Hand-over note after the visit to the car park operator

They run 30 multi-storey car parks and can't staff the nights. They want a car park patrol robot: a self-driving wheeled base with a tower for its cameras. It reads number plates, reports smoke and shows that someone is watching. We expect to build 100 a year.

**Work**
- 7.5 hours of patrol on a charge, at 0.6 m/s or more on the level; slower on ramps.
- Ramps are up to 1 in 6, often wet, with sharp changes of slope at foot and crest. It must also stand there without power.
- It must turn round in a passage 800 mm wide.
- It reads plates 400 mm above the floor from 1.5 m away, ahead and on both sides, with the lights out.

**Size**
- At most 520 x 520 mm in plan and 1,700 mm high.
- At most 60 kg, so that two people can lift it.

**Safety**
- It stops before it touches a person. Detection of people must reach performance level d of ISO 13849-1.
- It never drives off a kerb of 100 mm.
- A standing adult reaches the emergency stop, at least 1.1 m up. A steady push of 50 N there must not overturn the robot, on the level or on a ramp.
- Drivers see a warning light at least 1.2 m up.

**Their docks stay.** Each has two sprung pins with 20 mm of travel, 244 mm apart and 218 mm above the floor. They give 29.2 V and 6 A. The robot backs on to them.

**Surroundings:** indoors, 5 to 35 °C, with dust, exhaust soot and drips from cars and ceilings.

**Service:** a caretaker changes a flat battery with the robot standing on its wheels.

**Money:** build cost under 12,000 euros each, and no more than 30,000 euros for all tooling. Processes and suppliers are open.

## Design

**What the ramp and the passage ask for**

I start with a mass of about 50 kg and size everything for 523 N, which is 53 kg. A ramp of 1 in 6 is 9.5 degrees, so it pulls back with 523 x 0.164 = 86 N. The other hard number is the 800 mm passage.

A car-like steered base can't turn round in 800 mm. Two driven wheels can, if they stand in the right place. My plan is 450 mm square, or 466 over a safety edge that stands 8 proud all round, with outer corners of R88. With the drive axle in the middle, the corners sweep a circle of 2 x (145 x 1.414 + 88) = 586 mm. If I move the axle 150 back and use casters at one end only, the sweep grows to 833 mm. So the drive wheels go in the middle, with a caster near each corner.

Six wheels on a bent floor bring their own trouble. With the casters trailing by 22, their contacts lie 140 ahead of the drive axle and 184 behind it. At the foot of the ramp, rigid drive wheels would hang 140 x 184 / 324 x 0.165 = 13 mm in the air. They must be sprung. I give them 17 of droop, because worn tread costs another 2.5, and 14 of bump for the crest, which also needs 13.

**Drive wheels**

Each wheel needs 86 x 0.0625 / 2 = 2.7 N m on the ramp, and a little more to roll. A 5 inch hub servo gives 4 N m rated and 10 peak, direct, and its spring-applied brake holds 4 N m without power. An inline gearmotor loses on room: 100 mm of it behind the wheel would reach to 67 from the centreline, where the battery tray's side stands at 78. A 140 mm wheel loses too. On its hard stop it would rise to 155, and the underside of the skirt's deck is at 144. The 125 wheel stops 4 below it.

A milled aluminium carrier clamps each axle and slides on two 12 mm hardened guides in ball bushes. Two springs a side are 81 long free and 44.5 fitted, at 1.19 N/mm, so each presses with 43 N. With their own weight of 65 N, the drive wheels carry 4 x 43.4 + 65 = 239 N. Standing on the ramp then needs a grip of 86 / 239 = 0.36, and climbing about 0.41. I count on about 0.5 for treaded rubber on a wet deck.

Stronger springs would grip better, but they take load off the casters, and the casters keep this tall body level. The casters keep 284 N, which resists about 41 N m of pitch. Braking at 1.5 m/s² with the centre of mass some 0.31 m up needs 53.3 x 1.5 x 0.31 = 25 N m. Both brakes closing in motion, which happens only on a fault or when the safety edge is touched, make 2 x 4 / 0.0625 x 0.31 = 40. That is too near 41 to show that the rear casters stay down: the centre of mass has to be measured and such a stop tested, down the ramp too. Until then I leave the springs there.

The wheel stands 82 outboard of its guides. If the whole robot rests on the two drive wheels, that is 262 x 0.082 = 21 N m a side. Over bushes with centres 44.5 apart, each bush sees about 240 N, which an LM12UU carries.

**Energy, kept low**

At an average of 118 W, 7.5 hours take 885 Wh. The dock's 29.2 V suits eight lithium iron phosphate cells at 3.65 V, so I take a pack of 25.6 V and 35 Ah: 896 Wh in 7.65 kg. Lead-acid at some 35 Wh/kg would weigh 26 kg and break the 60 kg limit.

The pack lies between the wheels, 41 above the floor. It slides in from the back on two runners, on to a floating socket. A door with four screws and a strap with two thumb screws keep it there.

**A frame that carries, covers that only enclose**

The frame is three flat plates on hexagon posts: a 6 mm steel bottom plate, then a 5 mm aluminium roof and top deck. A welded frame would need a fixture, and machining afterwards to bring the guides true. At 100 a year, laser-cut plates need no tooling, and the steel is at the bottom, where its weight helps.

The 30,000 euro tooling limit settles the covers. Injection moulds for shells 450 mm across would exceed it, so the large covers are vacuum formed in ABS and routed. That asks for 1 degree of draft on upright walls and generous radii. The flared fairing round the tower's foot can't leave a one-piece mould, so it is two bonded halves with 2 degrees. Screw bosses are turned blocks, bonded on in a jig.

**Seeing people, kerbs and plates**

One scanner low at the front would be blind behind the body. I leave a slot round the base, from 147 to 186 above the floor, and hang two type 3 safety scanners of 270 degrees into it at opposite corners. At 0.7 m/s, with 0.1 s of delay, the robot stops in 70 + 163 = 233 mm, inside a field of 400. The safety relay cuts torque on two channels, and the soft edge backs up the scanners.

Four cliff sensors look down at 30 degrees from the same slot. A level floor reads about 360. A kerb of 100 adds 100 / sin 30° = 200, which passes the 530 threshold; a ramp's crest, about 500 when met straight on, doesn't.

Three cameras look left, right and ahead from 1,250 up, each with an infrared lamp. They tilt 10 degrees down and see 57 degrees high, so a plate at 400 comes into view at 850 / tan 38.5° = 1.07 m.

**The tower**

I could hang the cameras on the dark acrylic column itself. But acrylic grows about 1 mm more than aluminium over this height in the warm, and every service would disturb the aim. So a 60 x 60 aluminium profile carries everything, and the column is a skin that lifts off. A 50 N push at the stop button puts 45 N m on the mast's foot. Its four M8 screws on a 120 square take that with about 170 N in each of the two that pull; the mast's own four, 30 apart, see about 500 N.

A fan draws air in under the cap, past the smoke sensor first, through two filters, down the column and out through the slot's ceiling, where drips leave too. The GPU's own sink runs about 30 K over the tower's air (15 W at 2 K/W).

**Leads, assembly and service**

Each motor lead leaves through the hollow axle and rises in a free S, which takes up the suspension's travel. Tower leads run beside the mast through bushed holes. No lead goes to the upper shell: with two screws out, it slides 200 up the column and lays the electrics open.

The base is built on its roof plate. Middle shell, skirt, wheel carriers and chassis go on from below; electrics, deck, mast, sensors, column, upper shell and cap follow from above. Casters and wheel motors are changed from below.

**Check against the brief**

- Run time: not shown. 896 / 118 = 7.6 h holds only for a new pack, drained flat, at an estimated load. There is no reserve for an ageing pack: at 80% it gives 6.1 h. It must grow to about 885 / 0.8 = 1,106 Wh, or 44 Ah, and the tray with it; the model still has 35 Ah.
- Speed: met, 0.7 m/s on the level and half of that on ramps.
- Ramp: torque and brakes met, 2.7 of 4 N m. Wet grip to be tested. Travel is tight: about 15.5 of 17 at the foot on worn tyres, and 13 of 14 at the crest, from which the tolerances of frame and casters have yet to be taken.
- Turning: met, 586 mm, or 686 with a 50 field all round.
- Plates: view met from 1.07 m; reading in the dark to be tested.
- Size: met, 466 x 466 x 1,500.
- Mass: open. The estimate is 50 to 53 kg without the harness, which leaves 7 for that, the longer base and the larger pack; they have to be added up.
- Stopping for people: distance met by calculation on patrol. Missed on the last stretch to the dock, under 0.02 m/s. With all fields off, only the edge would stop the robot there, by touch. So that stretch must begin only when the scanners have found the gap to the dock empty, and they must then keep fields on at both ends of the gap, where a leg could come in; the design has no such fields yet. These fields must end short of the dock itself, and for a leg that comes in right beside it the robot still stops only by touch; how near to the dock the scanners still see a leg has to be tested. We have yet to ask the operator for a guard at each side of the dock, and until both guards stand there this miss stays open. Performance level d to be assessed.
- Kerb: to be tested; the margin is 30 mm of reading, and less at a ramp's crest met at an angle, where it could stop for nothing.
- Emergency stop: met, 1,270 up.
- Push of 50 N: met on the level, where the skids under the plate catch the body at 10 degrees. Its weight then acts 161 inside their edge and the button is 1.30 m above it, so the limit is 523 x 0.161 / 1.30 = 65 N. Missed facing down the ramp, where 42 N overturns it. The button latches at 10.5 N, yet there about 11 N already lifts the rear casters. A high button on a small base does this. Before release the button must come down to 1,100, with room made for it among the tower's boards and in the fairing, which slides up past it, and the base must grow to 516 long, with casters and skids 25 further out and 2 more suspension travel each way. On the ramp the weight then acts 126 inside the skids' edge and the button is 1.16 above it, so the limit is 523 x 0.126 / 1.16 = 57 N; the longer base still turns in 623 mm. The model has none of these changes yet: it still shows the button at 1,270 and the base 466 long, with the casters, skids and suspension travel as they were.
- Warning light: met, above 1,436.
- Dock: met, contacts 244 apart and 218 up. They lie about 7 behind the safety edge, within the pins' travel. A charge takes some 6 h with the computers off, or over 7 for the 44 Ah pack, and longer with them on.
- Smoke, heat, dust and drips: to be tested.
- Battery change on its wheels: met, the 150 x 88 pack leaves through a clear 164 x 102 at the back, which the larger pack must pass too.
- Cost and tooling: not costed; parts and moulds need quotes before release. Formed covers, laser-cut plates, bought hub servos and one control board for both base and tower serve them.

design.py (build123d, millimetres) builds the pieces and their assembly, and ends with product, the parts list, where each made piece names the folder of its shop programs. Its other words: bodies: what moves as one, the first standing still; joins: how the copies of a body hold; joints: a tree, each at 0 in the pose drawn; stops: copies that meet at the end of a range; rolls: how it runs on the floor; springs: their two ends; cables: drawn only; order: each copy with the way it comes from, and how far; show: about six seconds of the product at work; along: threaded on before the wire is fixed; yearly: how many are made in a year; spec: the ratings, loads, sizes and flows of such a product; drives: what moves each axis. Part 1 of 4:

FILE: design.py
"""Car park patrol robot: a square differential-drive base with a camera tower. The front looks toward -x."""
import functools
import math

from build123d import *


# ---------------------------------------------------------------- covers
HEIGHT = 1500
BASE, BASE_R = 450, 80
WALL = 3  # formed ABS
DRAFT = 1  # the upright walls lean, to leave their moulds
SEAM, SEAM_CHAMFER = 1.5, 1.5  # both rims are chamfered, so that the seam is a vee
SEAM_SEAL = 2  # square foam tape in the seam
SKIRT_Z, SLOT_Z, MIDDLE_Z, SEAM_Z, SHOULDER_Z, NECK_Z = 25, 147, 186, 315, 416, 494
BASE_EDGE, CORE_EDGE, CORE_ROOT, SHOULDER_EDGE, NECK_EDGE = 8, 5, 7, 8, 4.5
CORE_L, CORE_W, CORE_R = 304, 272, 35
WELL_L, WELL_W, WELL_R = 248, 252, 12  # the frame rises through this opening
NECK_R, SHOULDER_TURN, SHOULDER_STEPS = 162, 66, 14
SHOULDER_POLES = [((434, 190, 208), (0.9, 0.7, 0.7)), ((445, 165, 166), (0.55, 0.5, 0.5)), ((NECK_Z, NECK_R - 0.5, NECK_R + 0.5), (1, 0.95, 0.95))]  # z, half width, half diagonal; and the way to the inside
FAIRING_Z, FAIRING_WAIST_Z, FAIRING_TOP_Z = NECK_Z + 0.5, 900, 1048
FAIRING_R, FAIRING_EDGE = 140, 8
FAIRING_DRAFT = 2  # the fairing is two halves, with a bonded seam front and back
FAIRING_OPENING = [(-57, 1010), (-82, 800), (-121, 610), (-148, 582)]  # x, z along the edge of the open front
FAIRING_CORNER = 36
COLUMN_D = 250
COLUMN_WALL, COLUMN_Z, COLUMN_TOP_Z = 4, NECK_Z - WALL, 1340  # its ends lie under neck and cap
COLUMN_GAP = 2  # the tube may be 2 over or under in diameter: only foam and rubber touch it
COLUMN_BUSH_D, COLUMN_BUSH_L = 12, 6  # rubber bushes, which give as the acrylic grows by 1 in the warm
CAP_CEILING_Z = 1433
CAP_R, CAP_Z, CAP_SHOULDER_Z, CAP_TOP_Z, CAP_CROWN_R, CAP_EDGE, CAP_DOME_R = 132, 1295, 1403, CAP_CEILING_Z + WALL, 45, 18, 420
TRIM = 12  # formed beyond each rim and cut off
LIGHT_L, LIGHT_W, LIGHT_Z, SIDE_LIGHT_Y = 220, 16, 209, 180
LENS_L, LENS_W, LENS_T, LENS_NOSE, LENS_R = 232, 26, 8, 3.5, 4  # behind the shell
LENS_SCREWS, LENS_POCKET_L, LENS_POCKET_W, LENS_POCKET_DEPTH = (-104, 0, 104), 92, 11, 5
SONAR_YS, SONAR_Z, SONAR_D = (-100, 0, 100), 392, 20  # the same row on the back
SONAR_SETBACK, SONAR_PLAY, COVER_SCREW_Y = 5, 2, 50  # the sensors stand on the frame, and look through holes in the upper shell
COVER_SLOT = 7.5  # upright slots for the upper shell's two screws take up the scatter of its height
SOCKET_Y, SOCKET_Z, SOCKET_COVER_L, SOCKET_COVER_W, SOCKET_COVER_ANGLE = -52, 61, 52, 20, 50
LIDARS, LIDAR_D, LIDAR_H = [(-160, -160), (160, 160)], 66, 39  # the second, at the far corner, sees the right flank and the dock
LIDAR_BODY, LIDAR_BODY_H, LIDAR_BODY_R, LIDAR_GAP = 80, 51, 12, 2  # a safety scanner of 80 x 80 x 95, head down: its body stands on the roof
LIDAR_SCREWS = [(32, 32), (-32, 32), (32, -32)]
STOP_Z, STOP_HEAD_D, STOP_TIP_R = 1270, 40, 156  # the stop button, on the back of the column just under the cap
STOP_COLLAR_D, STOP_COLLAR_L = 34, 14  # the pale collar behind its head
STOP_D, STOP_NOSE, STOP_STEM_D, STOP_HOLE, STOP_ELEMENT = 16, 7, 13, 22, (30, 30, 26)  # a light-action 16 mm button
BACK_Y, BUTTON_Z, BEZEL = 122, 272, 2.5  # reset button and main switch lie flush, each side of the hatch
ELEMENT_AT, BUTTON_ELEMENT, SWITCH_ELEMENT = 12, (30, 42, 32), (48, 48, 45)  # the contacts behind the panel
SMALL_PANEL_HOLE, LARGE_PANEL_HOLE = 16.2, 22.3  # IEC 60947-5-1 mounting holes
HATCH, HATCH_R, HATCH_Z, HATCH_SCREWS, HATCH_PLAY = (180, 80), 10, 248, (165, 56), 1  # over the fuses
HATCH_FRAME, HATCH_OPENING, HATCH_SEAL_T, HATCH_SEAL_SQUEEZE = (200, 96), (148, 62), 1.5, 0.4
DOOR, DOOR_Z, DOOR_SCREWS, DOOR_STRIP = (200, 101), 86, (182, 70), (30, 96)  # the battery slides out here
VENT_X, VENT_YS, VENT_L, VENT_W = 206, (-70, 0, 70), 58, 8  # air and drips leave downward, through the slot's ceiling
CONTACT_Z, CONTACT_D, CONTACT_T, CONTACT_STUD, CONTACT_SHANK = 218, 24, 3, 18, 2.5  # the dock's contacts, under the buttons
NUT_H, LUG_T, LUG_L = 5.2, 1, 19  # M6
BLOCK_D, BLOCK_H, INSERT_D, INSERT_L, GLUE = 16, 11.7, 5, 8, 0.1  # screw bosses, bonded in a jig with a gap-filling adhesive
SKIRT_SCREWS, SHELL_SCREWS = ([(x, y) for x in (-135, 135) for y in (-v, v)] for v in (90, 32))  # from below into the roof; the middle shell has its own four
FAIRING_RING_RS, FAIRING_DRAINS, FAIRING_DRAIN = (133, 158.6), (30, 150, 210, 330), (30, 6)  # the ring in the fairing's foot, and its drain slots
FAIRING_SCREW_R, TAB_ANGLES = 143, (45, 135, 225, 315)
LAP_L, LAP_H, LAP_T, LAP_STEP = 260, 15, 3, 1
EDGE_Z, EDGE_TOP_Z, EDGE_PROUD = 22, 32, 8  # the safety edge, a front and a rear half: the outermost part all round
EDGE_SKIN, EDGE_BUTT = 1.2, 1  # a hollow profile, and the gap between its halves
EDGE_LEAD = (-218, 120, 41)
WINDOW_D, WINDOW_T, CAMERA_Z, LAMP_Z, DEPTH_Z = 32, 3, 1250, 1158, 730
CAMERA_ANGLES = (90, 180, 270)
SENSOR_CASE, SENSOR_CASE_L, LENS_NOSE_D, CAMERA_NOSE, DEPTH_NOSE = 40, 42, 28, 35, 26
HOOD_MOUTH, HOOD_RISE, HOOD_WALL, HOOD_PLAY, HOOD_SEAL, HOOD_SQUEEZE = (32, 48), 2, 2, 0.4, 5, 1.5  # each lens and lamp is sealed to its own window
BEACON_SPIGOT, BEACON_SPIGOT_L = 56, 6  # the lens is sealed on its foot
BEACON_SCREW_R, BEACON_LEAD_D = 37, 12
BEACON_D, BEACON_TOP_D, BEACON_FOOT_D, BEACON_FOOT_T = 63, 58, 84, 4

# ---------------------------------------------------------------- running gear, all of it
WHEEL_D, WHEEL_W, TRACK = 125, 45, 380  # a 5 inch hub servo: on its hard stop the tyre stays 4 under the skirt's deck
TREAD_DEPTH, TREAD_GROOVE, TREAD_RIB, TREAD_BLOCKS = 2.5, 3, 12, 24
DROOP, BUMP = 17, 14  # for the foot of a 1 in 6 ramp on worn tyres, and for its crest on new ones
AXLE_Z, AXLE_D, AXLE_FLATS, AXLE_END_Y = WHEEL_D / 2, 15, 12, 122
GUIDE_X, GUIDE_Y, GUIDE_D, GUIDE_PLAY, GUIDE_SEAT, GUIDE_THREAD = 42, 108, 12, 0.04, 4, 16
END_BLOCK_L, END_BLOCK_W, END_BLOCK_H, END_BLOCK_SCREW_X, CORNER_R = 116, 22, 10, 18, 4
CARRIER_Z, CARRIER_H, CARRIER_W, NOSE_L, NOSE_Y, NOSE_H = AXLE_Z - 5, 72, 28, 52, 146, 30
AXLE_CAP_W, AXLE_CAP_T, AXLE_SCREW_X = 20, 10, 17  # its screws take 5 N m
BUSH_D, BUSH_L, BUSH_PROUD, BUSH_PLAY, CIRCLIP_D, CIRCLIP_T = 21, 30, 5, 0.02, 26, 1.2  # LM12UU linear ball bush, with a circlip as its shoulder
STOP_WASHER_D, STOP_WASHER_BORE, STOP_WASHER_T, BUMP_CUSHION = 24, GUIDE_D - 0.4, 3, 1  # at the top the rubber gives 1, and then metal meets metal
SPRING_D, SPRING_WIRE, SPRING_COILS, SPRING_FREE = 20, 1.6, 9, 81
CASTER_X, CASTER_Y, CASTER_H, CASTER_D, CASTER_W, CASTER_TRAIL, CASTER_PLATE, CASTER_HOLES, CASTER_PLATE_T = 162, 155, 85, 63, 24, 22, 60, 46, 2.5
BRACKET_W, BRACKET_T, BRACKET_WEB_Y, BRACKET_HEEL_Y, BRACKET_TIP_Y, BRACKET_BOLTS = 70, 6, 96, 34, 190, [(-22, 66), (22, 66), (0, 44)]
SKID_X, SKID_Y, SKID_D, SKID_H, SKID_BEVEL, SKID_RECESS = 207, 80, 26, 10, 4, (11, 4.2)  # anti-tip skids, 14 above the floor: they clear the foot of a 1 in 6 ramp
SKID_SLEEVE_D, SKID_SLEEVE_L = 9, 6  # a steel sleeve stands just proud in each recess, and takes the screw's preload

# ---------------------------------------------------------------- frame, all of it
PLATE, PLATE_Z, PLATE_T, CASTER_SWEEP, WHEEL_NOTCH = BASE - 2 * (WALL + 1), 24, 6, 59, (140, 202)  # its rim backs the skirt behind the safety edge
PLATE_CHAMFER = 0.4  # round its outline on both faces and its open holes underneath, where hands reach in for casters, wheels and battery
FLOOR_Z = PLATE_Z + PLATE_T
ROOF, ROOF_R, ROOF_Z, ROOF_T, ROOF_NOTCH_Y = 400, 55, MIDDLE_Z + WALL, 5, 164
ROOF_TOP = ROOF_Z + ROOF_T
DECK_L, DECK_W, DECK_R, DECK_Z = 320, 300, 30, 370
DECK_TOP = DECK_Z + ROOF_T
POSTS = [(x, y) for x in (-100, 100) for y in (-105, 105)]
POST_FLATS, POST_THREAD, POST_STUD = 16, 20, 20
SONAR_BRACKET_W, SONAR_BRACKET_X, SONAR_BRACKET_TOP, SONAR_BRACKET_SCREWS, COVER_STANDOFF_D, COVER_STANDOFF_L = 236, 136, 406, (296, 200), 7.1, 4
BATTERY, BATTERY_X, BATTERY_PLAY, SHEET_T = (320, 150, 88), 10, 1, 2  # it slides in from the back, on to a floating socket
TRAY_Z, TRAY_END_X, TRAY_SIDE_H, TRAY_WALL_W, TRAY_LIP, TRAY_SCREW_X, TRAY_SCREW_Y = FLOOR_Z + BRACKET_T, 198, 23, 80, 18, 26, 50
PAD, PAD_T, PAD_Y = (310, 14), 3, 64  # the runners that the battery slides on
BATTERY_Z = TRAY_Z + SHEET_T + PAD_T
DOCKING_Z, DOCKING_NOSE, DOCKING_FLANGE, DOCKING_SCREWS, DOCKING_PLAY, DOCKING_R = 72, (38, 18, 17), (68, 30, 3.5), 54, 0.4, 4  # the battery's socket
DOCKING_FLOAT, DOCKING_LEAD_IN, DOCKING_SHOULDER = 1.5, (3, 1), (4, 3.7)  # it floats each way on two shoulder screws; the lead-ins of nose and pocket find 4
STRAP_W, STRAP_LIP, STRAP_PAD, STRAP_PAD_Z, PAD_SQUEEZE = 124, 26, (80, 16, 5), 63, 1.5
CLIFF_X, CLIFF_Y, CLIFF_SPLAY, CLIFF_DIP = 186, 98, 34, 30  # they look out of the slot, at the floor 300 ahead of each caster and 120 outside its track
CLIFF_D, CLIFF_DROP, CLIFF_SCREWS, CLIFF_FLANGE_T = 16, 17, 28, 2
SHELF_L, SHELF_W, SHELF_H, SHELF_T, SHELF_FOOT, SHELF_SCREWS = 126, 260, 72, 4, 28, (90, 294)
FOOT, FOOT_T, FOOT_R, FOOT_RECESS, FOOT_BOLTS, DOWEL_D, DOWEL_L = 144, 12, 12, 5, 120, 6, 16
DECK_NUT_HOLE, KEY_HOLE = 10.5, 18  # the foot's screws are driven through holes in the neck ring, into clinched nuts
MAST, MAST_Z, MAST_TOP, SLOT_PITCH, MAST_THREAD = 60, DECK_TOP + FOOT_T, 1329, 30, 20  # 60 x 60 profile, slot 8
MAST_PIN, MAST_PIN_L, MAST_PIN_PROUD, MAST_PIN_HOLE, MAST_WALL = 5, 10, 4, 5.2, 2.5  # a spring pin in the mast's face sets the height of each angle and bracket
RING_T = 4
NECK_RING_R, NECK_RING_Z, RING_R, MIDDLE_RING_Z = 153, COLUMN_Z - RING_T, 116, 880
RING_PAD_R, RING_PAD_T, RING_PAD_SQUEEZE = 108, 5, 1.4  # pads and neck seal are firm closed-cell foam: column and upper shell slide on them by hand
TAB_W, TAB_SCREW_Z, TAB_END_Z, TAB_R = 14, 1310, 1301, 118.5
STOP_TAB_W, STOP_TAB_END_Z, STOP_TAB_R = 40, 1248, 111
AIR_HOLES, AIR_HOLE_D, FILTER_H, FILTER_MAT_T = [(-8, -70), (-8, 70)], 56, 8, 5  # in the top ring, each under a fan filter
ANGLE, ANGLE_T, ANGLE_L, ANGLE_HOLE = 30, 5, 50, 18
SENSOR_BRACKET_W, SENSOR_BRACKET_LEGS, SENSOR_SEAT, CAMERA_TILT, DEPTH_TILT = 56, (10, 20, 58), 40, 10, 30
CAMERA_SCREWS = 28
TOWER_PLATE, TOWER_PLATE_Z, TOWER_PLATE_SCREWS_Z = (116, 230), 1160, 105
CABLE_BUSH_D, CABLE_BUSH_BORE, GROMMET_BORE = 26, 22, 4
ROOF_BUSHES = [(78, -80), (78, 80), (-78, -80), (-78, 80), (82, 40), (82, -40)]
DECK_BUSHES = [(100, 30), (-100, 68)]
RING_BUSHES = [(26, -86), (26, 86)]
TOP_GROMMETS = [(70, -22), (70, 22)]  # closed, so that no air passes the filters by

# ---------------------------------------------------------------- electrics, all of it
BOARD_T, STANDOFF_D, STANDOFF_H = 1.6, 4.2, 10
POWER_BOARD, POWER_BOARD_AT = (90, 156), (150, 0)
CONTROL_BOARD, CONTROL_BOARD_AT, TOWER_BOARD_Y = (70, 110), (-152, 0), 52
LIGHT_BOARD = (220, 16)
VISION_BOARD, VISION_BOARD_Y, BOARD_HOLE_INSET = (100, 80), -50, 5
EAR_T = 3.5
# bought units with ears: length, width, height, the pattern of their screws, and where they stand
DRIVER = (97, 128, 31, (60, 140), (-10, 0))
IMU = (30, 30, 12, (0, 42), (-92, 0))
RELAY = (99, 45, 110, (111, 0), (-130, 142))
CONTACTOR = (40, 40, 52, (54, 0), (98, -141))
SPEAKER = (46, 46, 22, (0, 58), (156, -150))
COMPUTER = (120, 130, 50, (90, 142), (0, -35))
MAIN_FUSE = (50, 24, 26, (62, 0), (0, 85))
ROUTER = (70, 83, 25, (0, 95), (-120, -10))
CONVERTER = (56, 60, 32, (0, 72), (128, -48))
SMOKE = (46, 46, 24, (0, 58), (-72, 0))
FAN, FAN_H, FAN_SCREWS, FAN_AT = 60, 25, 50, (70, 0)
HEAT_SINK, MODULE_FAN, MODULE_FAN_H, MODULE_FAN_SCREWS = (52, 42, 20), 40, 10, 32
ANTENNAS = [(36, -76), (36, 76)]
CLEARANCE = {3: 3.4, 4: 4.5, 5: 5.5, 6: 6.6, 8: 9}
HEAD_HOLE = {4: 9, 6: 12}  # round a button head
PLUG = 6
PX, NX, PY, NY, PZ, NZ = (1, 0, 0), (-1, 0, 0), (0, 1, 0), (0, -1, 0), (0, 0, 1), (0, 0, -1)


def side_ports(unit, way, z, **places):
    """Plugs along one side of a unit."""
    if way[0]:
        return {name: ((way[0] * (unit[0] / 2 + PLUG), y, z), way) for name, y in places.items()}
    return {name: ((x, way[1] * (unit[1] / 2 + PLUG), z), way) for name, x in places.items()}


def top_ports(z, **places):
    return {name: ((*at, z), PZ) for name, at in places.items()}


# where each lead leaves its piece, in the piece's own coordinates
PORTS = {
    "Battery socket": {name: ((x, DOCKING_NOSE[1] / 2 + PLUG, DOCKING_FLANGE[2] + 8), PY) for name, x in (("plus", -13), ("minus", 0), ("data", 13))},
    "Brake magnet": {"lead": ((0, -34, NOSE_Y - TRACK / 2), NZ)},
    "Driver": {**side_ports(DRIVER, PX, 16, plus=-6, minus=6), **side_ports(DRIVER, NX, 20, can_in=-25, can_out=25), **top_ports(DRIVER[2] + PLUG, left=(38, -52), right=(38, 52), sto=(-38, 52), brake=(-24, 52), monitor=(-38, 38))},
    "Inertial sensor": top_ports(IMU[2] + PLUG, lead=(0, 0)),
    "Safety relay": top_ports(RELAY[2] + PLUG, front_field=(-42, -14), front_cliff=(-42, 0), front_edge=(-28, -14), status=(-14, -14), stop=(-14, 14), monitor=(0, -14), rear_field=(0, 14), sto=(14, -14), rear_edge=(14, 0),
                              reset=(14, 14), brake_feed=(28, -14), brake=(28, 0), rear_cliff=(28, 14), supply=(42, -14), coil=(42, 14)),
    "Contactor": top_ports(CONTACTOR[2] + PLUG, line=(10, -8), load=(-10, -8), coil=(0, 11)),
    "Speaker": top_ports(SPEAKER[2] + PLUG, lead=(0, 0)),
    "Navigation computer": {**side_ports(COMPUTER, NX, 20, front_lidar=-45, can=-10, lan=20, safety=48), **side_ports(COMPUTER, PX, 20, audio=-45, supply=-15, battery=15, rear_lidar=45)},
    "Main fuse": top_ports(MAIN_FUSE[2] + PLUG, line=(-16, 0), load=(16, -6), charge=(16, 6)),
    "Router": top_ports(ROUTER[2] + PLUG, left=(22, -25), right=(22, 25), tower=(22, 0), lan=(-10, -28), supply=(-10, 28)),
    "Converter": top_ports(CONVERTER[2] + PLUG, line=(10, 18), computer=(-6, 18), tower=(-18, -10)),
    "Smoke sensor": {"lead": ((0, 0, SMOKE[2] + PLUG), PZ)},
    "Fan": {"lead": ((FAN / 2 - 6, FAN / 2 + PLUG, FAN_H / 2), PY)},
    "Module fan": {"lead": ((MODULE_FAN / 2 + PLUG, 8, MODULE_FAN_H / 2), PX)},
    "Lidar": top_ports(LIDAR_BODY_H + PLUG, data=(8, -8), field=(-8, 8)),
    "Cliff sensor": top_ports(8 + PLUG, before=(0, -4), after=(0, 4)),
    "Ultrasonic sensor": {"before": ((-3.5, 0, -24), NZ), "after": ((3.5, 0, -24), NZ)},
    "Charge socket": {"lead": ((0, 0, -24), NZ)},
    **{name: {"lead": ((0, 0, -size[2]), NZ)} for name, size in (("Stop element", STOP_ELEMENT), ("Reset element", BUTTON_ELEMENT))},
    "Switch element": {name: ((*at, -SWITCH_ELEMENT[2]), NZ) for name, at in (("line", (10, 12)), ("load", (-10, 12)), ("release", (0, -10)))},
    "Ring lug": {"lead": ((-LUG_L, 0, LUG_T / 2), NX)},
    "Safety edge": {"lead": (EDGE_LEAD, PZ)},
    **{name: {"lead": ((0, SENSOR_CASE / 2 + PLUG, 26), PY)} for name in ("Camera", "Depth camera")},
    "Infrared lamp": {name: ((side * (SENSOR_CASE / 2 + PLUG), 0, 30), (side, 0, 0)) for name, side in (("before", -1), ("after", 1))},
    "Beacon foot": {"lead": ((0, 0, -PLUG), NZ)},
    "Antenna": {"lead": ((0, 0, -12), NZ)},
    "Carrier board": {**top_ports(BOARD_T + 14 + PLUG, supply=(-34, -31), lan=(-18, -31), left=(-2, -31), front=(10, -31), right=(22, -31), depth=(34, -31)), **top_ports(BOARD_T + PLUG, fan=(43, -10))},
    "Light board": {"lead": ((-52, 0, 0), NZ)},
    "Power board": top_ports(BOARD_T, battery_plus=(-30, 38), battery_minus=(-37.2, 38), drive_plus=(-30, 14), drive_minus=(-37.2, 14), dock_plus=(-30, -12), dock_minus=(-35, -12),
                             socket=(-32.5, -26), charge=(-30, -48), converter=(6, 8), relay=(36, 42), router=(36, -16), base=(36, -30), tower=(36, -44),
                             brake=(36, -58), left_brake=(19, -70), right_brake=(30, -70), release=(6, -70), sense=(-22, -70)),
    "Control board": top_ports(BOARD_T, supply=(0, -49), can_in=(-16, -49), can_out=(16, -49), out1=(28, -36), out2=(28, -12), out3=(28, 12), out4=(28, 36), in1=(-28, -33), in2=(-28, -11), in3=(-28, 11), in4=(-28, 33)),
}


# ================================================================ the skin
def lean(height):
    return height * math.tan(math.radians(DRAFT))


def pan(length, width, radius, z0, z1, edge=0):
    """A drafted block with round corners, at full size at z0, with a rounded edge at z1."""
    with BuildPart() as part:
        with BuildSketch():
            RectangleRounded(length, width, radius)
        extrude(amount=abs(z1 - z0), taper=DRAFT)
        if edge:
            fillet(part.faces().sort_by(Axis.Z)[-1].edges(), edge)
    return Plane((0, 0, z0), x_dir=PX, z_dir=(0, 0, z1 - z0)) * part.part


def base_pan(z0, z1, edge, inset, past):
    """The base's plan between two heights, inset by a wall and run on past its rim at z0."""
    more = lean(past) - inset
    way = 1 if z1 > z0 else -1
    return pan(BASE + 2 * more, BASE + 2 * more, BASE_R + more, z0 - way * past, z1 - way * inset, edge and edge - inset)


def edges_at(part, z):
    return part.edges().filter_by(lambda e: abs(e.bounding_box().min.Z - z) < 0.01 and abs(e.bounding_box().max.Z - z) < 0.01)


@functools.cache
def skirt_body(inset=0, past=0):
    with BuildPart() as part:
        add(base_pan(SKIRT_Z, SLOT_Z, BASE_EDGE, inset, past))
        add(pan(CORE_L - 2 * inset, CORE_W - 2 * inset, CORE_R - inset, SLOT_Z - inset, MIDDLE_Z - inset, CORE_EDGE - inset))
        root = edges_at(part, SLOT_Z - inset).filter_by(lambda e: max(abs(e.center().X), abs(e.center().Y)) < CORE_L / 2 + 1)
        fillet(root, CORE_ROOT + inset)
    return part.part


@functools.cache
def middle_body(inset=0, past=0):
    return base_pan(SEAM_Z - SEAM / 2, MIDDLE_Z, BASE_EDGE, inset, past)


@functools.cache
def upper_body(inset=0, past=0):
    """The wall, its rounded edge, and the hollow shoulder that runs from the square into the round neck."""
    with BuildPart() as part:
        add(base_pan(SEAM_Z + SEAM / 2, SHOULDER_Z, SHOULDER_EDGE, inset, past))
        split(bisect_by=Plane.XY.offset(SHOULDER_Z - SHOULDER_EDGE + (SHOULDER_EDGE - inset) * math.sin(math.radians(SHOULDER_TURN))), keep=Keep.BOTTOM)
        edge = part.faces().sort_by(Axis.Z)[-1].vertices().sort_by(Axis.X)[-1]
        first = Vector(edge.Z, edge.X, edge.X + (BASE / 2 - BASE_R) * (math.sqrt(2) - 1))
        poles = [first, *(Vector(pole) - Vector(inward) * inset for pole, inward in SHOULDER_POLES)]
        for k in range(SHOULDER_STEPS + 1):
            t = k / SHOULDER_STEPS
            z, half, diagonal = sum((pole * (math.comb(3, i) * t ** i * (1 - t) ** (3 - i)) for i, pole in enumerate(poles)), Vector())
            with BuildSketch(Plane.XY.offset(z)):
                RectangleRounded(2 * half, 2 * half, (half * math.sqrt(2) - diagonal) / (math.sqrt(2) - 1))
        loft()
        fillet(edges_at(part, NECK_Z - inset), NECK_EDGE - inset)
    return part.part


@functools.cache
def cap_body(inset=0, past=0):
    with BuildPart() as part:
        with BuildSketch(Plane.XZ) as section:
            with BuildLine():
                shoulder = (CAP_R - lean(CAP_SHOULDER_Z - CAP_Z), CAP_SHOULDER_Z)
                foot = CAP_Z - 3 * TRIM
                Polyline((CAP_CROWN_R, CAP_TOP_Z), (-CAP_CROWN_R, CAP_TOP_Z), (-CAP_CROWN_R, foot), (CAP_R + lean(3 * TRIM), foot), shoulder)
                RadiusArc((CAP_CROWN_R, CAP_TOP_Z), shoulder, CAP_DOME_R)
            make_face()
            fillet(section.vertices().filter_by(lambda v: v.X > 0 and v.Y > CAP_Z), CAP_EDGE)
            if inset:
                offset(amount=-inset)
            with Locations((0, CAP_Z - past)):
                Rectangle(2 * CAP_R, CAP_R * 2, align=Align.MIN, mode=Mode.INTERSECT)
        revolve(axis=Axis.Z)
    return part.part


@functools.cache
def fairing_body(inset=0):
    """The left half of the fairing as it leaves its mould: a flared sleeve, cut back at the front, with a rolled edge."""
    foot, top, flare = FAIRING_Z - 4 * TRIM, FAIRING_TOP_Z + TRIM, NECK_R - FAIRING_R
    flare_r = ((FAIRING_WAIST_Z - FAIRING_Z) ** 2 + flare ** 2) / (2 * flare)
    foot_r = FAIRING_R + flare_r - math.sqrt((flare_r + inset) ** 2 - (FAIRING_WAIST_Z - foot) ** 2)
    upper, middle, lower, tip = FAIRING_OPENING
    with BuildPart() as side:
        with BuildSketch(Plane.XZ.offset(-TRIM)) as outline:
            with BuildLine():
                edge = ThreePointArc(upper, middle, lower)
                hook = TangentArc(lower, tip, tangent=edge % 1)
                rise = Line(upper, Vector(upper) - (edge % 0) * ((FAIRING_TOP_Z - upper[1]) / -(edge % 0).Y))
                out = Vector(tip) + (hook % 1) * 60
                Polyline(tip, out, (out.X, FAIRING_Z - 3 * TRIM), (BASE / 2, FAIRING_Z - 3 * TRIM), (BASE / 2, FAIRING_TOP_Z), rise @ 1)
            make_face()
            fillet(outline.vertices().group_by(Axis.Y)[-1].sort_by(Axis.X)[0], FAIRING_CORNER)
            if inset:
                offset(amount=-inset)
        extrude(amount=BASE / 2 - 50, taper=FAIRING_DRAFT)
    with BuildPart() as part:
        with BuildSketch(Plane.YZ):
            with BuildLine():
                Polyline((foot_r, foot), (0, foot), (0, top), (FAIRING_R - inset, top), (FAIRING_R - inset, FAIRING_WAIST_Z))
                TangentArc((FAIRING_R - inset, FAIRING_WAIST_Z), (foot_r, foot), tangent=(0, -1))
            make_face()
        revolve(axis=Axis.Z)
        add(side.part, mode=Mode.INTERSECT)
        skin = part.faces().filter_by(lambda f: f.area > 4e4 and f.geom_type != GeomType.PLANE)
        fillet([e for f in skin for e in f.edges() if e.bounding_box().min.Y < 0 and abs((e @ 0).Z - FAIRING_WAIST_Z) + abs((e @ 1).Z - FAIRING_WAIST_Z) > 0.01], FAIRING_EDGE - inset)
        split(bisect_by=Plane.XZ.offset(0.02), keep=Keep.TOP)
    return part.part


# ================================================================ features that many pieces share
ON = (Align.CENTER, Align.CENTER, Align.MIN)
UNDER = (Align.CENTER, Align.CENTER, Align.MAX)


def grid(pitches, at=(0, 0)):
    """Two or four places about a middle."""
    return sorted({(at[0] + i * pitches[0] / 2, at[1] + j * pitches[1] / 2) for i in (-1, 1) for j in (-1, 1)})


def around(radius, angles):
    return [(radius * math.cos(math.radians(a)), radius * math.sin(math.radians(a))) for a in angles]


def screws_of(unit):
    return grid(unit[3], unit[4])


def board_holes(size, at=(0, 0)):
    return grid([side - 2 * BOARD_HOLE_INSET for side in size], at)


def level(z):
    return Plane.XY.offset(z)


def underside(z):
    return Plane((0, 0, z), x_dir=(1, 0, 0), z_dir=(0, 0, -1))


def wall_plane(side, y, z):
    """On the outside of the base's front (-1) or back (1) wall, looking out."""
    rim, way = (SKIRT_Z, 1) if z < SLOT_Z else (SEAM_Z - SEAM / 2, -1) if z < SEAM_Z else (SEAM_Z + SEAM / 2, 1)
    return Plane((side * (BASE / 2 - lean(abs(z - rim))), y, z), x_dir=(0, side, 0), z_dir=(side, 0, way * lean(1)))


def round_plane(radius, angle, z):
    """On the tower, looking out; the angle counts from the back."""
    (x, y), = around(1, [angle])
    return Plane((radius * x, radius * y, z), x_dir=(-y, x, 0), z_dir=(x, y, 0))


def holes(plane, places, d, depth):
    """Round holes from a face inward."""
    with BuildSketch(plane) as sketch:
        with Locations(*places):
            Circle(d / 2)
    extrude(sketch.sketch, amount=depth, dir=-plane.z_dir, mode=Mode.SUBTRACT)


def pierce(planes, d, depth=2 * WALL):
    """One hole at the origin of each plane, right through a cover's wall."""
    with Locations(*planes):
        Cylinder(d / 2, 2 * depth, mode=Mode.SUBTRACT)


def turned(*profile, mode=Mode.ADD):
    """Revolves a section of (radius, z) about Z."""
    with BuildSketch(Plane.XZ) as sketch:
        Polygon(*profile, align=None)
    revolve(sketch.sketch, axis=Axis.Z, mode=mode)


def bent_section(plane, points, thickness):
    """Sheet along a middle line, with an inside radius of one thickness at each bend."""
    points = [Vector(p) for p in points]
    ways = [(b - a).normalized() for a, b in zip(points, points[1:])]
    lefts = [Vector(-w.Y, w.X) for w in ways]
    mitres = [lefts[0], *((a + b) / (1 + a.dot(b)) for a, b in zip(lefts, lefts[1:])), lefts[-1]]
    sides = {s: [p + m * (s * thickness / 2) for p, m in zip(points, mitres)] for s in (-1, 1)}
    with BuildSketch(plane) as sketch:
        Polygon(*[(p.X, p.Y) for p in sides[-1] + sides[1][::-1]], align=None)
        for k, (a, b) in enumerate(zip(ways, ways[1:]), 1):
            for s in (-1, 1):
                fillet(sketch.vertices().sort_by_distance(sides[s][k])[0], thickness if s * a.cross(b).Z > 0 else 2 * thickness)
    return sketch.sketch


def plugs(places, size=8):
    """Keyed plugs in their sockets: each a point where its lead leaves, and the lead's direction."""
    for point, way in places.values():
        with Locations(Plane(point, z_dir=way)):
            Box(size, size, PLUG, align=UNDER)
            with Locations((size / 2, 0, -2)):
                Box(2, 2, PLUG - 2, align=UNDER)


# ================================================================ covers
SKIRT_SOCKET = wall_plane(-1, SOCKET_Y, SOCKET_Z)
SONAR_PLANES = [wall_plane(side, y, SONAR_Z) for side in (-1, 1) for y in SONAR_YS]
COVER_SCREW_PLANES = [wall_plane(1, side * COVER_SCREW_Y, SONAR_Z) for side in (-1, 1)]
BUTTON_PLANES, CONTACT_PLANES = ([wall_plane(1, side * BACK_Y, z) for side in (-1, 1)] for z in (BUTTON_Z, CONTACT_Z))
HATCH_PLANE, DOOR_PLANE = wall_plane(1, 0, HATCH_Z), wall_plane(1, 0, DOOR_Z)
HATCH_SCREW_PLANES, DOOR_SCREW_PLANES = ([plane.shift_origin(plane.from_local_coords(p)) for p in grid(screws)] for plane, screws in ((HATCH_PLANE, HATCH_SCREWS), (DOOR_PLANE, DOOR_SCREWS)))
GRILLE = [SPEAKER[4], *[(SPEAKER[4][0] + x, SPEAKER[4][1] + y) for x, y in around(12, range(0, 360, 60))]]
VENTS = [(side * VENT_X, y) for side in (-1, 1) for y in VENT_YS]
CLIFFS = grid((2 * CLIFF_X, 2 * CLIFF_Y))
CLIFF_HEADINGS = [180 + CLIFF_SPLAY, 180 - CLIFF_SPLAY, -CLIFF_SPLAY, CLIFF_SPLAY]
WINDOW_PLANES = [round_plane(COLUMN_D / 2, a, z) for z, angles in ((CAMERA_Z, CAMERA_ANGLES), (LAMP_Z, CAMERA_ANGLES), (DEPTH_Z, [180])) for a in angles]
FAIRING_SCREWS = around(FAIRING_SCREW_R, TAB_ANGLES)
TAB_PLANES = [round_plane(COLUMN_D / 2, a, TAB_SCREW_Z) for a in TAB_ANGLES]
STOP_PLANE = round_plane(COLUMN_D / 2, 0, STOP_Z)
BEACON_SCREWS = around(BEACON_SCREW_R, (0, 120, 240))


def doorway(size):
    """Length, height and corner radius of the opening round a hatch or door."""
    return size[0] + HATCH_PLAY, size[1] + HATCH_PLAY, HATCH_R + HATCH_PLAY / 2


def make_skirt():
    """It comes off downward, after the chassis and the wheel carriers."""
    with BuildPart() as part:
        add(skirt_body())
        add(skirt_body(WALL, TRIM), mode=Mode.SUBTRACT)
        with BuildSketch(level(MIDDLE_Z)):
            RectangleRounded(WELL_L, WELL_W, WELL_R)
        extrude(amount=-2 * WALL, mode=Mode.SUBTRACT)
        holes(level(MIDDLE_Z), SKIRT_SCREWS, CLEARANCE[4], 2 * WALL)
        holes(level(MIDDLE_Z), SHELL_SCREWS, HEAD_HOLE[4], 2 * WALL)
        with BuildSketch(DOOR_PLANE):
            RectangleRounded(*doorway(DOOR))
        extrude(amount=2 * WALL, both=True, mode=Mode.SUBTRACT)
        pierce([SKIRT_SOCKET], SMALL_PANEL_HOLE)
    return part.part


def make_middle_shell():
    with BuildPart() as part:
        add(middle_body())
        chamfer(edges_at(part, SEAM_Z - SEAM / 2), SEAM_CHAMFER)
        add(middle_body(WALL, TRIM), mode=Mode.SUBTRACT)
        with BuildSketch(level(MIDDLE_Z)):
            RectangleRounded(WELL_L, WELL_W, WELL_R)
            with Locations(*LIDARS):
                Circle(LIDAR_D / 2 + LIDAR_GAP)
            with Locations(*VENTS):
                SlotOverall(VENT_L, VENT_W, rotation=90)
            with Locations((0, -SIDE_LIGHT_Y), (0, SIDE_LIGHT_Y)):
                SlotOverall(LIGHT_L + 0.4, LIGHT_W + 0.4)
        extrude(amount=WALL + 1, mode=Mode.SUBTRACT)
        holes(level(ROOF_Z + 1), SKIRT_SCREWS + SHELL_SCREWS, CLEARANCE[4], 2 * WALL)
        holes(level(ROOF_Z + 1), GRILLE, 6, 2 * WALL)
        holes(level(ROOF_Z + 1), CLIFFS, CLIFF_D + 2, 2 * WALL)
        with BuildSketch(wall_plane(-1, 0, LIGHT_Z)):
            SlotOverall(LIGHT_L + 0.4, LIGHT_W + 0.4)
        extrude(amount=2 * WALL, both=True, mode=Mode.SUBTRACT)
        with BuildSketch(HATCH_PLANE):
            RectangleRounded(*doorway(HATCH))
        extrude(amount=2 * WALL, both=True, mode=Mode.SUBTRACT)
        pierce(BUTTON_PLANES, LARGE_PANEL_HOLE)
        pierce(CONTACT_PLANES, CLEARANCE[6])
    return part.part


def make_upper_shell():
    """No lead runs to it. With its two screws out, it slides 200 up the column together with the fairing, and lays the electrics open."""
    with BuildPart() as part:
        add(upper_body())
        chamfer(edges_at(part, SEAM_Z + SEAM / 2), SEAM_CHAMFER)
        add(upper_body(WALL, TRIM), mode=Mode.SUBTRACT)
        holes(level(NECK_Z + 1), [(0, 0)], COLUMN_D + 2 * COLUMN_GAP, 2 * WALL)
        holes(level(NECK_Z + 1), FAIRING_SCREWS, CLEARANCE[4], 2 * WALL)
        pierce(SONAR_PLANES, SONAR_D + SONAR_PLAY)
        with BuildSketch(*COVER_SCREW_PLANES):
            SlotOverall(COVER_SLOT, CLEARANCE[4], rotation=90)
        extrude(amount=2 * WALL, both=True, mode=Mode.SUBTRACT)
    return part.part


def make_seam_seal():
    with BuildPart() as part:
        with BuildSketch():
            for inset, mode in ((SEAM_CHAMFER, Mode.ADD), (SEAM_CHAMFER + SEAM_SEAL, Mode.SUBTRACT)):
                RectangleRounded(BASE - 2 * inset, BASE - 2 * inset, BASE_R - inset, mode=mode)
        extrude(amount=SEAM_SEAL)
    return part.part


def make_neck_seal():
    """Wipes the column, and turns the water that runs down it out over the neck. Its grip keeps the raised shell up."""
    return sleeve(2 * FAIRING_RING_RS[0] - 1, COLUMN_D - 2 * RING_PAD_SQUEEZE, RING_PAD_T)


def make_fairing_ring():
    """Bonded into the fairing's foot: it keeps the halves round, and carries the bosses for their screws."""
    inner, outer = FAIRING_RING_RS
    with BuildPart() as part:
        with BuildSketch():
            Circle(outer)
            Circle(inner, mode=Mode.SUBTRACT)
            for angle in FAIRING_DRAINS:
                with Locations(*around(outer, [angle])):
                    SlotOverall(*FAIRING_DRAIN, rotation=angle, mode=Mode.SUBTRACT)
        extrude(amount=WALL)
        holes(level(WALL), FAIRING_SCREWS, CLEARANCE[4], WALL)
    return part.part


@functools.cache
def make_left_fairing():
    with BuildPart() as part:
        add(fairing_body())
        add(fairing_body(WALL), mode=Mode.SUBTRACT)
        split(bisect_by=level(FAIRING_Z), keep=Keep.TOP)
        Cylinder(COLUMN_D / 2 + COLUMN_GAP, HEIGHT, align=ON, mode=Mode.SUBTRACT)
    return part.part


def make_right_fairing():
    with BuildPart() as part:
        add(mirror(make_left_fairing(), Plane.XZ, mode=Mode.PRIVATE))
    return part.part


def make_column():
    with BuildPart() as part:
        with BuildSketch(level(COLUMN_Z)):
            Circle(COLUMN_D / 2)
            Circle(COLUMN_D / 2 - COLUMN_WALL, mode=Mode.SUBTRACT)
        extrude(amount=COLUMN_TOP_Z - COLUMN_Z)
        pierce(WINDOW_PLANES, WINDOW_D, 2 * COLUMN_WALL)
        pierce(TAB_PLANES, COLUMN_BUSH_D)
        pierce([STOP_PLANE], STOP_HOLE, 2 * COLUMN_WALL)
    return part.part


def make_window():
    with BuildPart() as part:
        Cylinder(WINDOW_D / 2 - GLUE, WINDOW_T, align=ON)
    return part.part


def make_cap():
    with BuildPart() as part:
        add(cap_body())
        add(cap_body(WALL, TRIM), mode=Mode.SUBTRACT)
        holes(level(CAP_TOP_Z + 1), BEACON_SCREWS, CLEARANCE[4], 2 * WALL)
        holes(level(CAP_TOP_Z + 1), [(0, 0)], BEACON_LEAD_D, 2 * WALL)
    return part.part


def panel(size, thickness, screws, opening=None, radius=HATCH_R):
    with BuildPart() as part:
        with BuildSketch():
            RectangleRounded(*size, radius)
            if opening:
                RectangleRounded(*opening, CORNER_R, mode=Mode.SUBTRACT)
        extrude(amount=thickness)
        holes(level(thickness), screws, CLEARANCE[4], thickness)
    return part.part


def make_hatch():
    return panel(HATCH, WALL, grid(HATCH_SCREWS))


def make_hatch_seal():
    return panel(HATCH, HATCH_SEAL_T, grid(HATCH_SCREWS), HATCH_OPENING)


def make_hatch_frame():
    return panel(HATCH_FRAME, WALL, grid(HATCH_SCREWS), HATCH_OPENING)


def make_battery_door():
    return panel(DOOR, WALL, grid(DOOR_SCREWS))


DOOR_STRIP_Y = DOOR[0] / 2 - 3


def make_door_strip():
    """Bonded behind each side of the doorway."""
    return panel(DOOR_STRIP, WALL, grid((0, DOOR_SCREWS[1]), (DOOR_SCREWS[0] / 2 - DOOR_STRIP_Y, 0)), radius=CORNER_R)


LAP_SECTION = [(0, -LAP_H), (0, 0), (-LAP_STEP, LAP_STEP), (-LAP_STEP, LAP_H - 4), (-LAP_STEP - 1.5, LAP_H), (-LAP_STEP - LAP_T, LAP_H), (-LAP_STEP - LAP_T, 0), (-LAP_T, -LAP_STEP), (-LAP_T, -LAP_H)]


def make_lap_strip():
    """A joggled profile inside the middle shell's rim, which leads the upper shell into line."""
    with BuildPart() as part:
        with BuildSketch():
            Polygon(*LAP_SECTION, align=None)
        extrude(amount=LAP_L / 2, both=True)
    return part.part


def make_cover_block():
    with BuildPart() as part:
        Cylinder(BLOCK_D / 2, BLOCK_H, align=UNDER)
        Hole(INSERT_D / 2)
    return part.part


LENS_POCKETS = [((a + b) / 2, 0) for a, b in zip(LENS_SCREWS, LENS_SCREWS[1:])]


def make_light_lens():
    """z = 0 is the face that is bonded inside the shell."""
    with BuildPart() as part:
        with BuildSketch():
            RectangleRounded(LENS_L, LENS_W, LENS_R)
        extrude(amount=LENS_T)
        with BuildSketch():
            SlotOverall(LIGHT_L, LIGHT_W)
        extrude(amount=-LENS_NOSE)
        with BuildSketch(level(LENS_T)):
            with Locations(*LENS_POCKETS):
                RectangleRounded(LENS_POCKET_L, LENS_POCKET_W, LENS_R)
        extrude(amount=-LENS_POCKET_DEPTH, mode=Mode.SUBTRACT)
        holes(level(LENS_T), [(x, 0) for x in LENS_SCREWS], 3, 7.5)
        holes(level(LENS_T), [(x, 0) for x in LENS_SCREWS], 2.5, 9)
    return part.part


# ================================================================ frame
CASTERS = grid((2 * CASTER_X, 2 * CASTER_Y))
BRACKET_BOLT_PLACES = [(x + u, math.copysign(v, y)) for x, y in CASTERS for u, v in BRACKET_BOLTS]
BRACKET_THREADS = {6: BRACKET_BOLTS, 5: grid((2 * TRAY_SCREW_X, 0), (0, TRAY_SCREW_Y))}
TRAY_SCREWS = grid((2 * (CASTER_X - TRAY_SCREW_X), 2 * TRAY_SCREW_Y))
STRAP_SCREWS = grid((0, 2 * TRAY_SCREW_Y), (CASTER_X + TRAY_SCREW_X, 0))
END_BLOCK_SCREWS = grid((2 * END_BLOCK_SCREW_X, 2 * GUIDE_Y))
GUIDE_PLACES = grid((2 * GUIDE_X, 2 * GUIDE_Y))
PLATE_OPEN_HOLES = {CLEARANCE[6]: TRAY_SCREWS + STRAP_SCREWS, HEAD_HOLE[6]: GUIDE_PLACES}  # room for screws' tips and heads: nothing covers their rims underneath
CLIFF_SCREW_PLACES = [(x + u, y + v) for (x, y), a in zip(CLIFFS, CLIFF_HEADINGS) for u, v in around(CLIFF_SCREWS / 2, (a - 90, a + 90))]
LIDAR_SCREW_PLACES = [(x - math.copysign(1, x) * u, y - math.copysign(1, y) * v) for x, y in LIDARS for u, v in LIDAR_SCREWS]
SKIDS = grid((2 * SKID_X, 2 * SKID_Y))
CASTER_SCREWS = grid((CASTER_HOLES, CASTER_HOLES), (0, CASTER_Y))
ROOF_THREADS = {3: CLIFF_SCREW_PLACES, 4: [*SKIRT_SCREWS, *SHELL_SCREWS, *LIDAR_SCREW_PLACES, *grid(SHELF_SCREWS), *(p for unit in (DRIVER, IMU, RELAY, CONTACTOR, SPEAKER) for p in screws_of(unit))]}
POWER_BOARD_HOLES = board_holes(POWER_BOARD) + board_holes((POWER_BOARD[0], 2 * BOARD_HOLE_INSET))
ROOF_STANDOFFS = [(x + POWER_BOARD_AT[0], y + POWER_BOARD_AT[1]) for x, y in POWER_BOARD_HOLES] + board_holes(CONTROL_BOARD, CONTROL_BOARD_AT)
DECK_THREADS = {4: screws_of(ROUTER) + screws_of(CONVERTER) + grid(SONAR_BRACKET_SCREWS)}
SHELF_THREADS = {4: screws_of(COMPUTER) + screws_of(MAIN_FUSE)}
DOWELS = grid((0, FOOT_BOLTS))
FOOT_SCREWS = grid((FOOT_BOLTS, FOOT_BOLTS))
MAST_CORES = grid((SLOT_PITCH, SLOT_PITCH))
ANGLE_SCREWS = grid((SLOT_PITCH, MAST + 2 * ANGLE_HOLE))
MIDDLE_RING_THREADS = {4: grid((FAN_SCREWS, FAN_SCREWS), FAN_AT)}
FILTER_SCREWS = [p for at in AIR_HOLES for p in grid((FAN_SCREWS, FAN_SCREWS), at)]
TOP_RING_THREADS = {4: BEACON_SCREWS + screws_of(SMOKE) + FILTER_SCREWS}
TOWER_STANDOFFS = board_holes(VISION_BOARD, (0, VISION_BOARD_Y)) + board_holes(CONTROL_BOARD[::-1], (0, TOWER_BOARD_Y))


def threads(plane, table, depth):
    for size, places in table.items():
        holes(plane, places, size, depth)


def make_bottom_plate(edge=PLATE_CHAMFER):
    """With casters, tray and skids it is the chassis, which drops out of the skirt once eight screws underneath are out."""
    with BuildPart() as part:
        with BuildSketch() as outline:
            Rectangle(PLATE, PLATE)
            with Locations(*grid([2 * (v - CASTER_SWEEP) + PLATE for v in (CASTER_X, CASTER_Y)])):
                RectangleRounded(PLATE, PLATE, CASTER_SWEEP, mode=Mode.SUBTRACT)  # the casters swing here
            with Locations(*grid((0, PLATE))):
                RectangleRounded(*WHEEL_NOTCH, 2 * CORNER_R, mode=Mode.SUBTRACT)  # a wheel motor drops out here
            fillet(outline.vertices().filter_by(lambda v: max(abs(v.X), abs(v.Y)) > PLATE / 2 - 0.01), 2 * CORNER_R)
        extrude(amount=PLATE_T)
        top = level(PLATE_T)
        for d, places in PLATE_OPEN_HOLES.items():
            holes(top, places, d, PLATE_T)
        if edge:
            chamfer(edges_at(part, 0) + part.faces().sort_by(Axis.Z)[-1].outer_wire().edges(), edge)
        holes(top, POSTS, CLEARANCE[8], PLATE_T)
        holes(top, BRACKET_BOLT_PLACES + END_BLOCK_SCREWS, CLEARANCE[6], PLATE_T)
        holes(top, SKIDS, 6, PLATE_T)
    return part.part

def make_skid():
    """If the robot is pushed over its casters, it comes down on two of these."""
    r, (recess, depth) = SKID_D / 2, SKID_RECESS
    with BuildPart() as part:
        turned((SKID_SLEEVE_D / 2, SKID_H), (SKID_SLEEVE_D / 2, depth), (recess / 2, depth), (recess / 2, 0), (r - SKID_BEVEL, 0), (r, SKID_BEVEL), (r, SKID_H))
    return part.part


def make_roof():
    """It lies on the slot's ceiling, so that hands in the slot, front and back, lift the robot by its frame."""
    with BuildPart() as part:
        with BuildSketch() as outline:
            RectangleRounded(ROOF, ROOF, ROOF_R)
            with Locations(*LIDARS):
                RectangleRounded(LIDAR_BODY, LIDAR_BODY, 2 * LIDAR_BODY_R)  # fuller corners carry the lidars
            with Locations(*grid((0, ROOF))):
                RectangleRounded(LENS_L + 8, ROOF - 2 * ROOF_NOTCH_Y, CORNER_R, mode=Mode.SUBTRACT)
            fillet(outline.vertices().filter_by(lambda v: abs(abs(v.X) - LENS_L / 2 - 4) < 0.01 and abs(v.Y) > ROOF / 2 - 1), CORNER_R)
        extrude(amount=ROOF_T)
        top = level(ROOF_T)
        holes(top, POSTS, CLEARANCE[8], ROOF_T)
        holes(top, END_BLOCK_SCREWS, CLEARANCE[6], ROOF_T)
        holes(top, GUIDE_PLACES + grid((0, 2 * GUIDE_Y)), HEAD_HOLE[6], ROOF_T)
        holes(top, LIDARS, LIDAR_D + 0.5, ROOF_T)
        holes(top, CLIFFS, CLIFF_D + 0.5, ROOF_T)
        holes(top, [SPEAKER[4]], 36, ROOF_T)
        holes(top, ROOF_BUSHES, CABLE_BUSH_D, ROOF_T)
        holes(top, ROOF_STANDOFFS, STANDOFF_D, ROOF_T)
        threads(top, ROOF_THREADS, ROOF_T)
    return part.part


def make_top_deck():
    with BuildPart() as part:
        with BuildSketch() as outline:
            RectangleRounded(DECK_L, DECK_W, DECK_R)
            with Locations(*LIDARS):
                RectangleRounded(*[LIDAR_BODY + 3 * LIDAR_GAP] * 2, LIDAR_BODY_R, mode=Mode.SUBTRACT)  # a lidar lifts out past here
            fillet(outline.vertices().filter_by(lambda v: v.X * v.Y > 0 and (abs(v.X) > DECK_L / 2 - 0.01 or abs(v.Y) > DECK_W / 2 - 0.01)), CORNER_R)
        extrude(amount=ROOF_T)
        top = level(ROOF_T)
        holes(top, POSTS, CLEARANCE[8], ROOF_T)
        holes(top, FOOT_SCREWS, DECK_NUT_HOLE, ROOF_T)
        holes(top, DOWELS, DOWEL_D + 0.1, ROOF_T)
        holes(top, DECK_BUSHES, CABLE_BUSH_D, ROOF_T)
        threads(top, DECK_THREADS, ROOF_T)
    return part.part


def round_ends(part, thickness, axis, which=(0, -1)):
    """Rounds the corners at the ends of a bent strip, which lie furthest along that axis."""
    ends = part.edges().filter_by(lambda e: abs(e.length - thickness) < 0.01 and e.geom_type == GeomType.LINE).group_by(axis)
    fillet([edge for k in which for edge in ends[k]], CORNER_R)


def make_sonar_bracket():
    """Screwed under the deck's end. Its upright leg leans with the upper shell's wall."""
    z, wall = DECK_Z - SHEET_T / 2, wall_plane(1, 0, SONAR_Z).offset(-SONAR_SETBACK - SHEET_T / 2).origin
    with BuildPart() as part:
        extrude(bent_section(Plane.XZ, [(SONAR_BRACKET_X, z), *((wall.X - lean(h - wall.Z), h) for h in (z, SONAR_BRACKET_TOP))], SHEET_T), amount=SONAR_BRACKET_W / 2, both=True)
        round_ends(part, SHEET_T, Axis.Z)
        holes(level(DECK_Z), grid(SONAR_BRACKET_SCREWS)[2:], CLEARANCE[4], SHEET_T)
        pierce(SONAR_PLANES[len(SONAR_YS):], SMALL_PANEL_HOLE, 2 * SONAR_SETBACK)
        pierce(COVER_SCREW_PLANES, COVER_STANDOFF_D, 2 * SONAR_SETBACK)
    return part.part


SHORT_POST_L, TALL_POST_L = ROOF_Z - FLOOR_Z, DECK_Z - ROOF_TOP


def hexagon_post(length):
    """Hexagon bar, chamfered at both ends and tapped M8 at the top."""
    corner = POST_FLATS / math.sqrt(3)
    with BuildPart() as part:
        with BuildSketch():
            RegularPolygon(corner, 6)
        extrude(amount=length)
        turned((0, 0), (POST_FLATS / 2 - 0.5, 0), (POST_FLATS / 2 + 1.5, 2), (POST_FLATS / 2 + 1.5, length - 2), (POST_FLATS / 2 - 0.5, length), (0, length), mode=Mode.INTERSECT)
        holes(level(length), [(0, 0)], 8, POST_THREAD)
        holes(level(length), [(0, 0)], 6.8, POST_THREAD + 4)
    return part.part


def make_short_post():
    with BuildPart() as part:
        add(hexagon_post(SHORT_POST_L))
        holes(underside(0), [(0, 0)], 8, POST_THREAD)
        holes(underside(0), [(0, 0)], 6.8, POST_THREAD + 4)
    return part.part


def make_tall_post():
    with BuildPart() as part:
        add(hexagon_post(TALL_POST_L))
        turned((0, 0), (0, -POST_STUD), (3, -POST_STUD), (4, 1 - POST_STUD), (4, 0))
    return part.part


def make_caster_bracket():
    half = BRACKET_T / 2
    wing = CASTER_H - FLOOR_Z + half
    with BuildPart() as part:
        extrude(bent_section(Plane.YZ, [(BRACKET_HEEL_Y, half), (BRACKET_WEB_Y - half, half), (BRACKET_WEB_Y - half, wing), (BRACKET_TIP_Y, wing)], BRACKET_T), amount=BRACKET_W / 2, both=True)
        fillet(part.edges().filter_by(Axis.Z).filter_by(lambda e: abs(e.length - BRACKET_T) < 0.01), CORNER_R)
        threads(level(BRACKET_T), BRACKET_THREADS, BRACKET_T)
        holes(level(wing + half), CASTER_SCREWS, 6, BRACKET_T)  # tapped, so that a caster is changed from below
    return part.part


BATTERY_FRONT, BATTERY_BACK, BATTERY_TOP = BATTERY_X - BATTERY[0] / 2, BATTERY_X + BATTERY[0] / 2, BATTERY_Z + BATTERY[2]
TRAY_WALL = Plane((BATTERY_FRONT - BATTERY_PLAY - SHEET_T, 0, DOCKING_Z), x_dir=NY, z_dir=NX)  # the outside of its front wall, at the socket
DOCKING_SCREW_PLACES = grid((DOCKING_SCREWS, 0))


def make_battery_tray():
    """A channel on the casters' brackets. Its front wall carries the socket, and hooks over the battery."""
    half = SHEET_T / 2
    x, y, z, top = BATTERY_FRONT - BATTERY_PLAY - half, BATTERY[1] / 2 + BATTERY_PLAY + half, TRAY_Z + half, BATTERY_TOP + BATTERY_PLAY + half
    with BuildPart() as part:
        extrude(bent_section(Plane.YZ.offset(TRAY_END_X), [(-y, z + TRAY_SIDE_H), (-y, z), (y, z), (y, z + TRAY_SIDE_H)], SHEET_T), amount=TRAY_END_X - x - 3 * half, dir=NX)
        extrude(bent_section(Plane.XZ, [(x + TRAY_LIP, z), (x, z), (x, top), (x + TRAY_LIP, top)], SHEET_T), amount=TRAY_WALL_W / 2, both=True)
        round_ends(part, SHEET_T, Axis.Z, (-2, -1))
        floor = level(TRAY_Z + SHEET_T)
        holes(floor, TRAY_SCREWS + STRAP_SCREWS, CLEARANCE[5], SHEET_T)
        holes(floor, [at for at in BRACKET_BOLT_PLACES if at[0] > x], CLEARANCE[6], SHEET_T)
        with BuildSketch(TRAY_WALL):
            RectangleRounded(*(side + DOCKING_PLAY + 2 * DOCKING_FLOAT for side in DOCKING_NOSE[:2]), 2)
        extrude(amount=-SHEET_T, mode=Mode.SUBTRACT)
        holes(TRAY_WALL, DOCKING_SCREW_PLACES, 3, SHEET_T)
    return part.part


def make_battery_pad():
    with BuildPart() as part:
        with BuildSketch():
            RectangleRounded(*PAD, CORNER_R)
        extrude(amount=PAD_T)
    return part.part


def hat(plane, width, height, foot, thickness):
    """A top-hat section of sheet, by its outside width and height."""
    u, half = (width - thickness) / 2, thickness / 2
    return bent_section(plane, [(-width / 2 - foot, half), (-u, half), (-u, height - half), (u, height - half), (u, half), (width / 2 + foot, half)], thickness)


STRAP_X, STRAP_Z = (face + STRAP_PAD[2] - PAD_SQUEEZE for face in (BATTERY_BACK, BATTERY_TOP))  # its inner faces


def make_strap_pad():
    with BuildPart() as part:
        with BuildSketch():
            RectangleRounded(*STRAP_PAD[:2], CORNER_R)
        extrude(amount=STRAP_PAD[2])
    return part.part


def make_battery_strap():
    """Keeps the battery on its socket and down on the runners. Two thumb screws hold it, and only when the battery is right home."""
    half = SHEET_T / 2
    x, z = STRAP_X + half, TRAY_Z + SHEET_T + half
    with BuildPart() as part:
        extrude(bent_section(Plane.XZ, [(TRAY_END_X, z), (x, z), (x, STRAP_Z + half), (x - STRAP_LIP, STRAP_Z + half)], SHEET_T), amount=STRAP_W / 2, both=True)
        round_ends(part, SHEET_T, Axis.Z)
        holes(level(z + half), STRAP_SCREWS, CLEARANCE[6], SHEET_T)
    return part.part


def make_computer_shelf():
    with BuildPart() as part:
        extrude(hat(Plane.YZ, SHELF_W, SHELF_H, SHELF_FOOT, SHELF_T), amount=SHELF_L / 2, both=True)
        fillet(part.edges().filter_by(Axis.Z).filter_by(lambda e: abs(e.length - SHELF_T) < 0.01), CORNER_R)
        holes(level(SHELF_T), grid(SHELF_SCREWS), CLEARANCE[4], SHELF_T)
        threads(level(SHELF_H), SHELF_THREADS, SHELF_T)
    return part.part


def make_charge_contact():
    with BuildPart() as part:
        turned((0, -CONTACT_STUD), (2.2, -CONTACT_STUD), (3, 0.8 - CONTACT_STUD), (3, 0), (CONTACT_D / 2, 0), (CONTACT_D / 2, CONTACT_T - 1), (CONTACT_D / 2 - 1, CONTACT_T), (0, CONTACT_T))
    return part.part


# ================================================================ suspension
GUIDES = grid((2 * GUIDE_X, 0))
GUIDE_Z = FLOOR_Z + END_BLOCK_H - GUIDE_SEAT
GUIDE_L = ROOF_Z - FLOOR_Z - 2 * (END_BLOCK_H - GUIDE_SEAT)
SPRING_Z, SPRING_TOP_Z = CARRIER_Z + CARRIER_H + BUSH_PROUD, ROOF_Z - END_BLOCK_H
NOSE_DROP = FLOOR_Z + END_BLOCK_H + STOP_WASHER_T + DROOP + BUSH_PROUD - CARRIER_Z
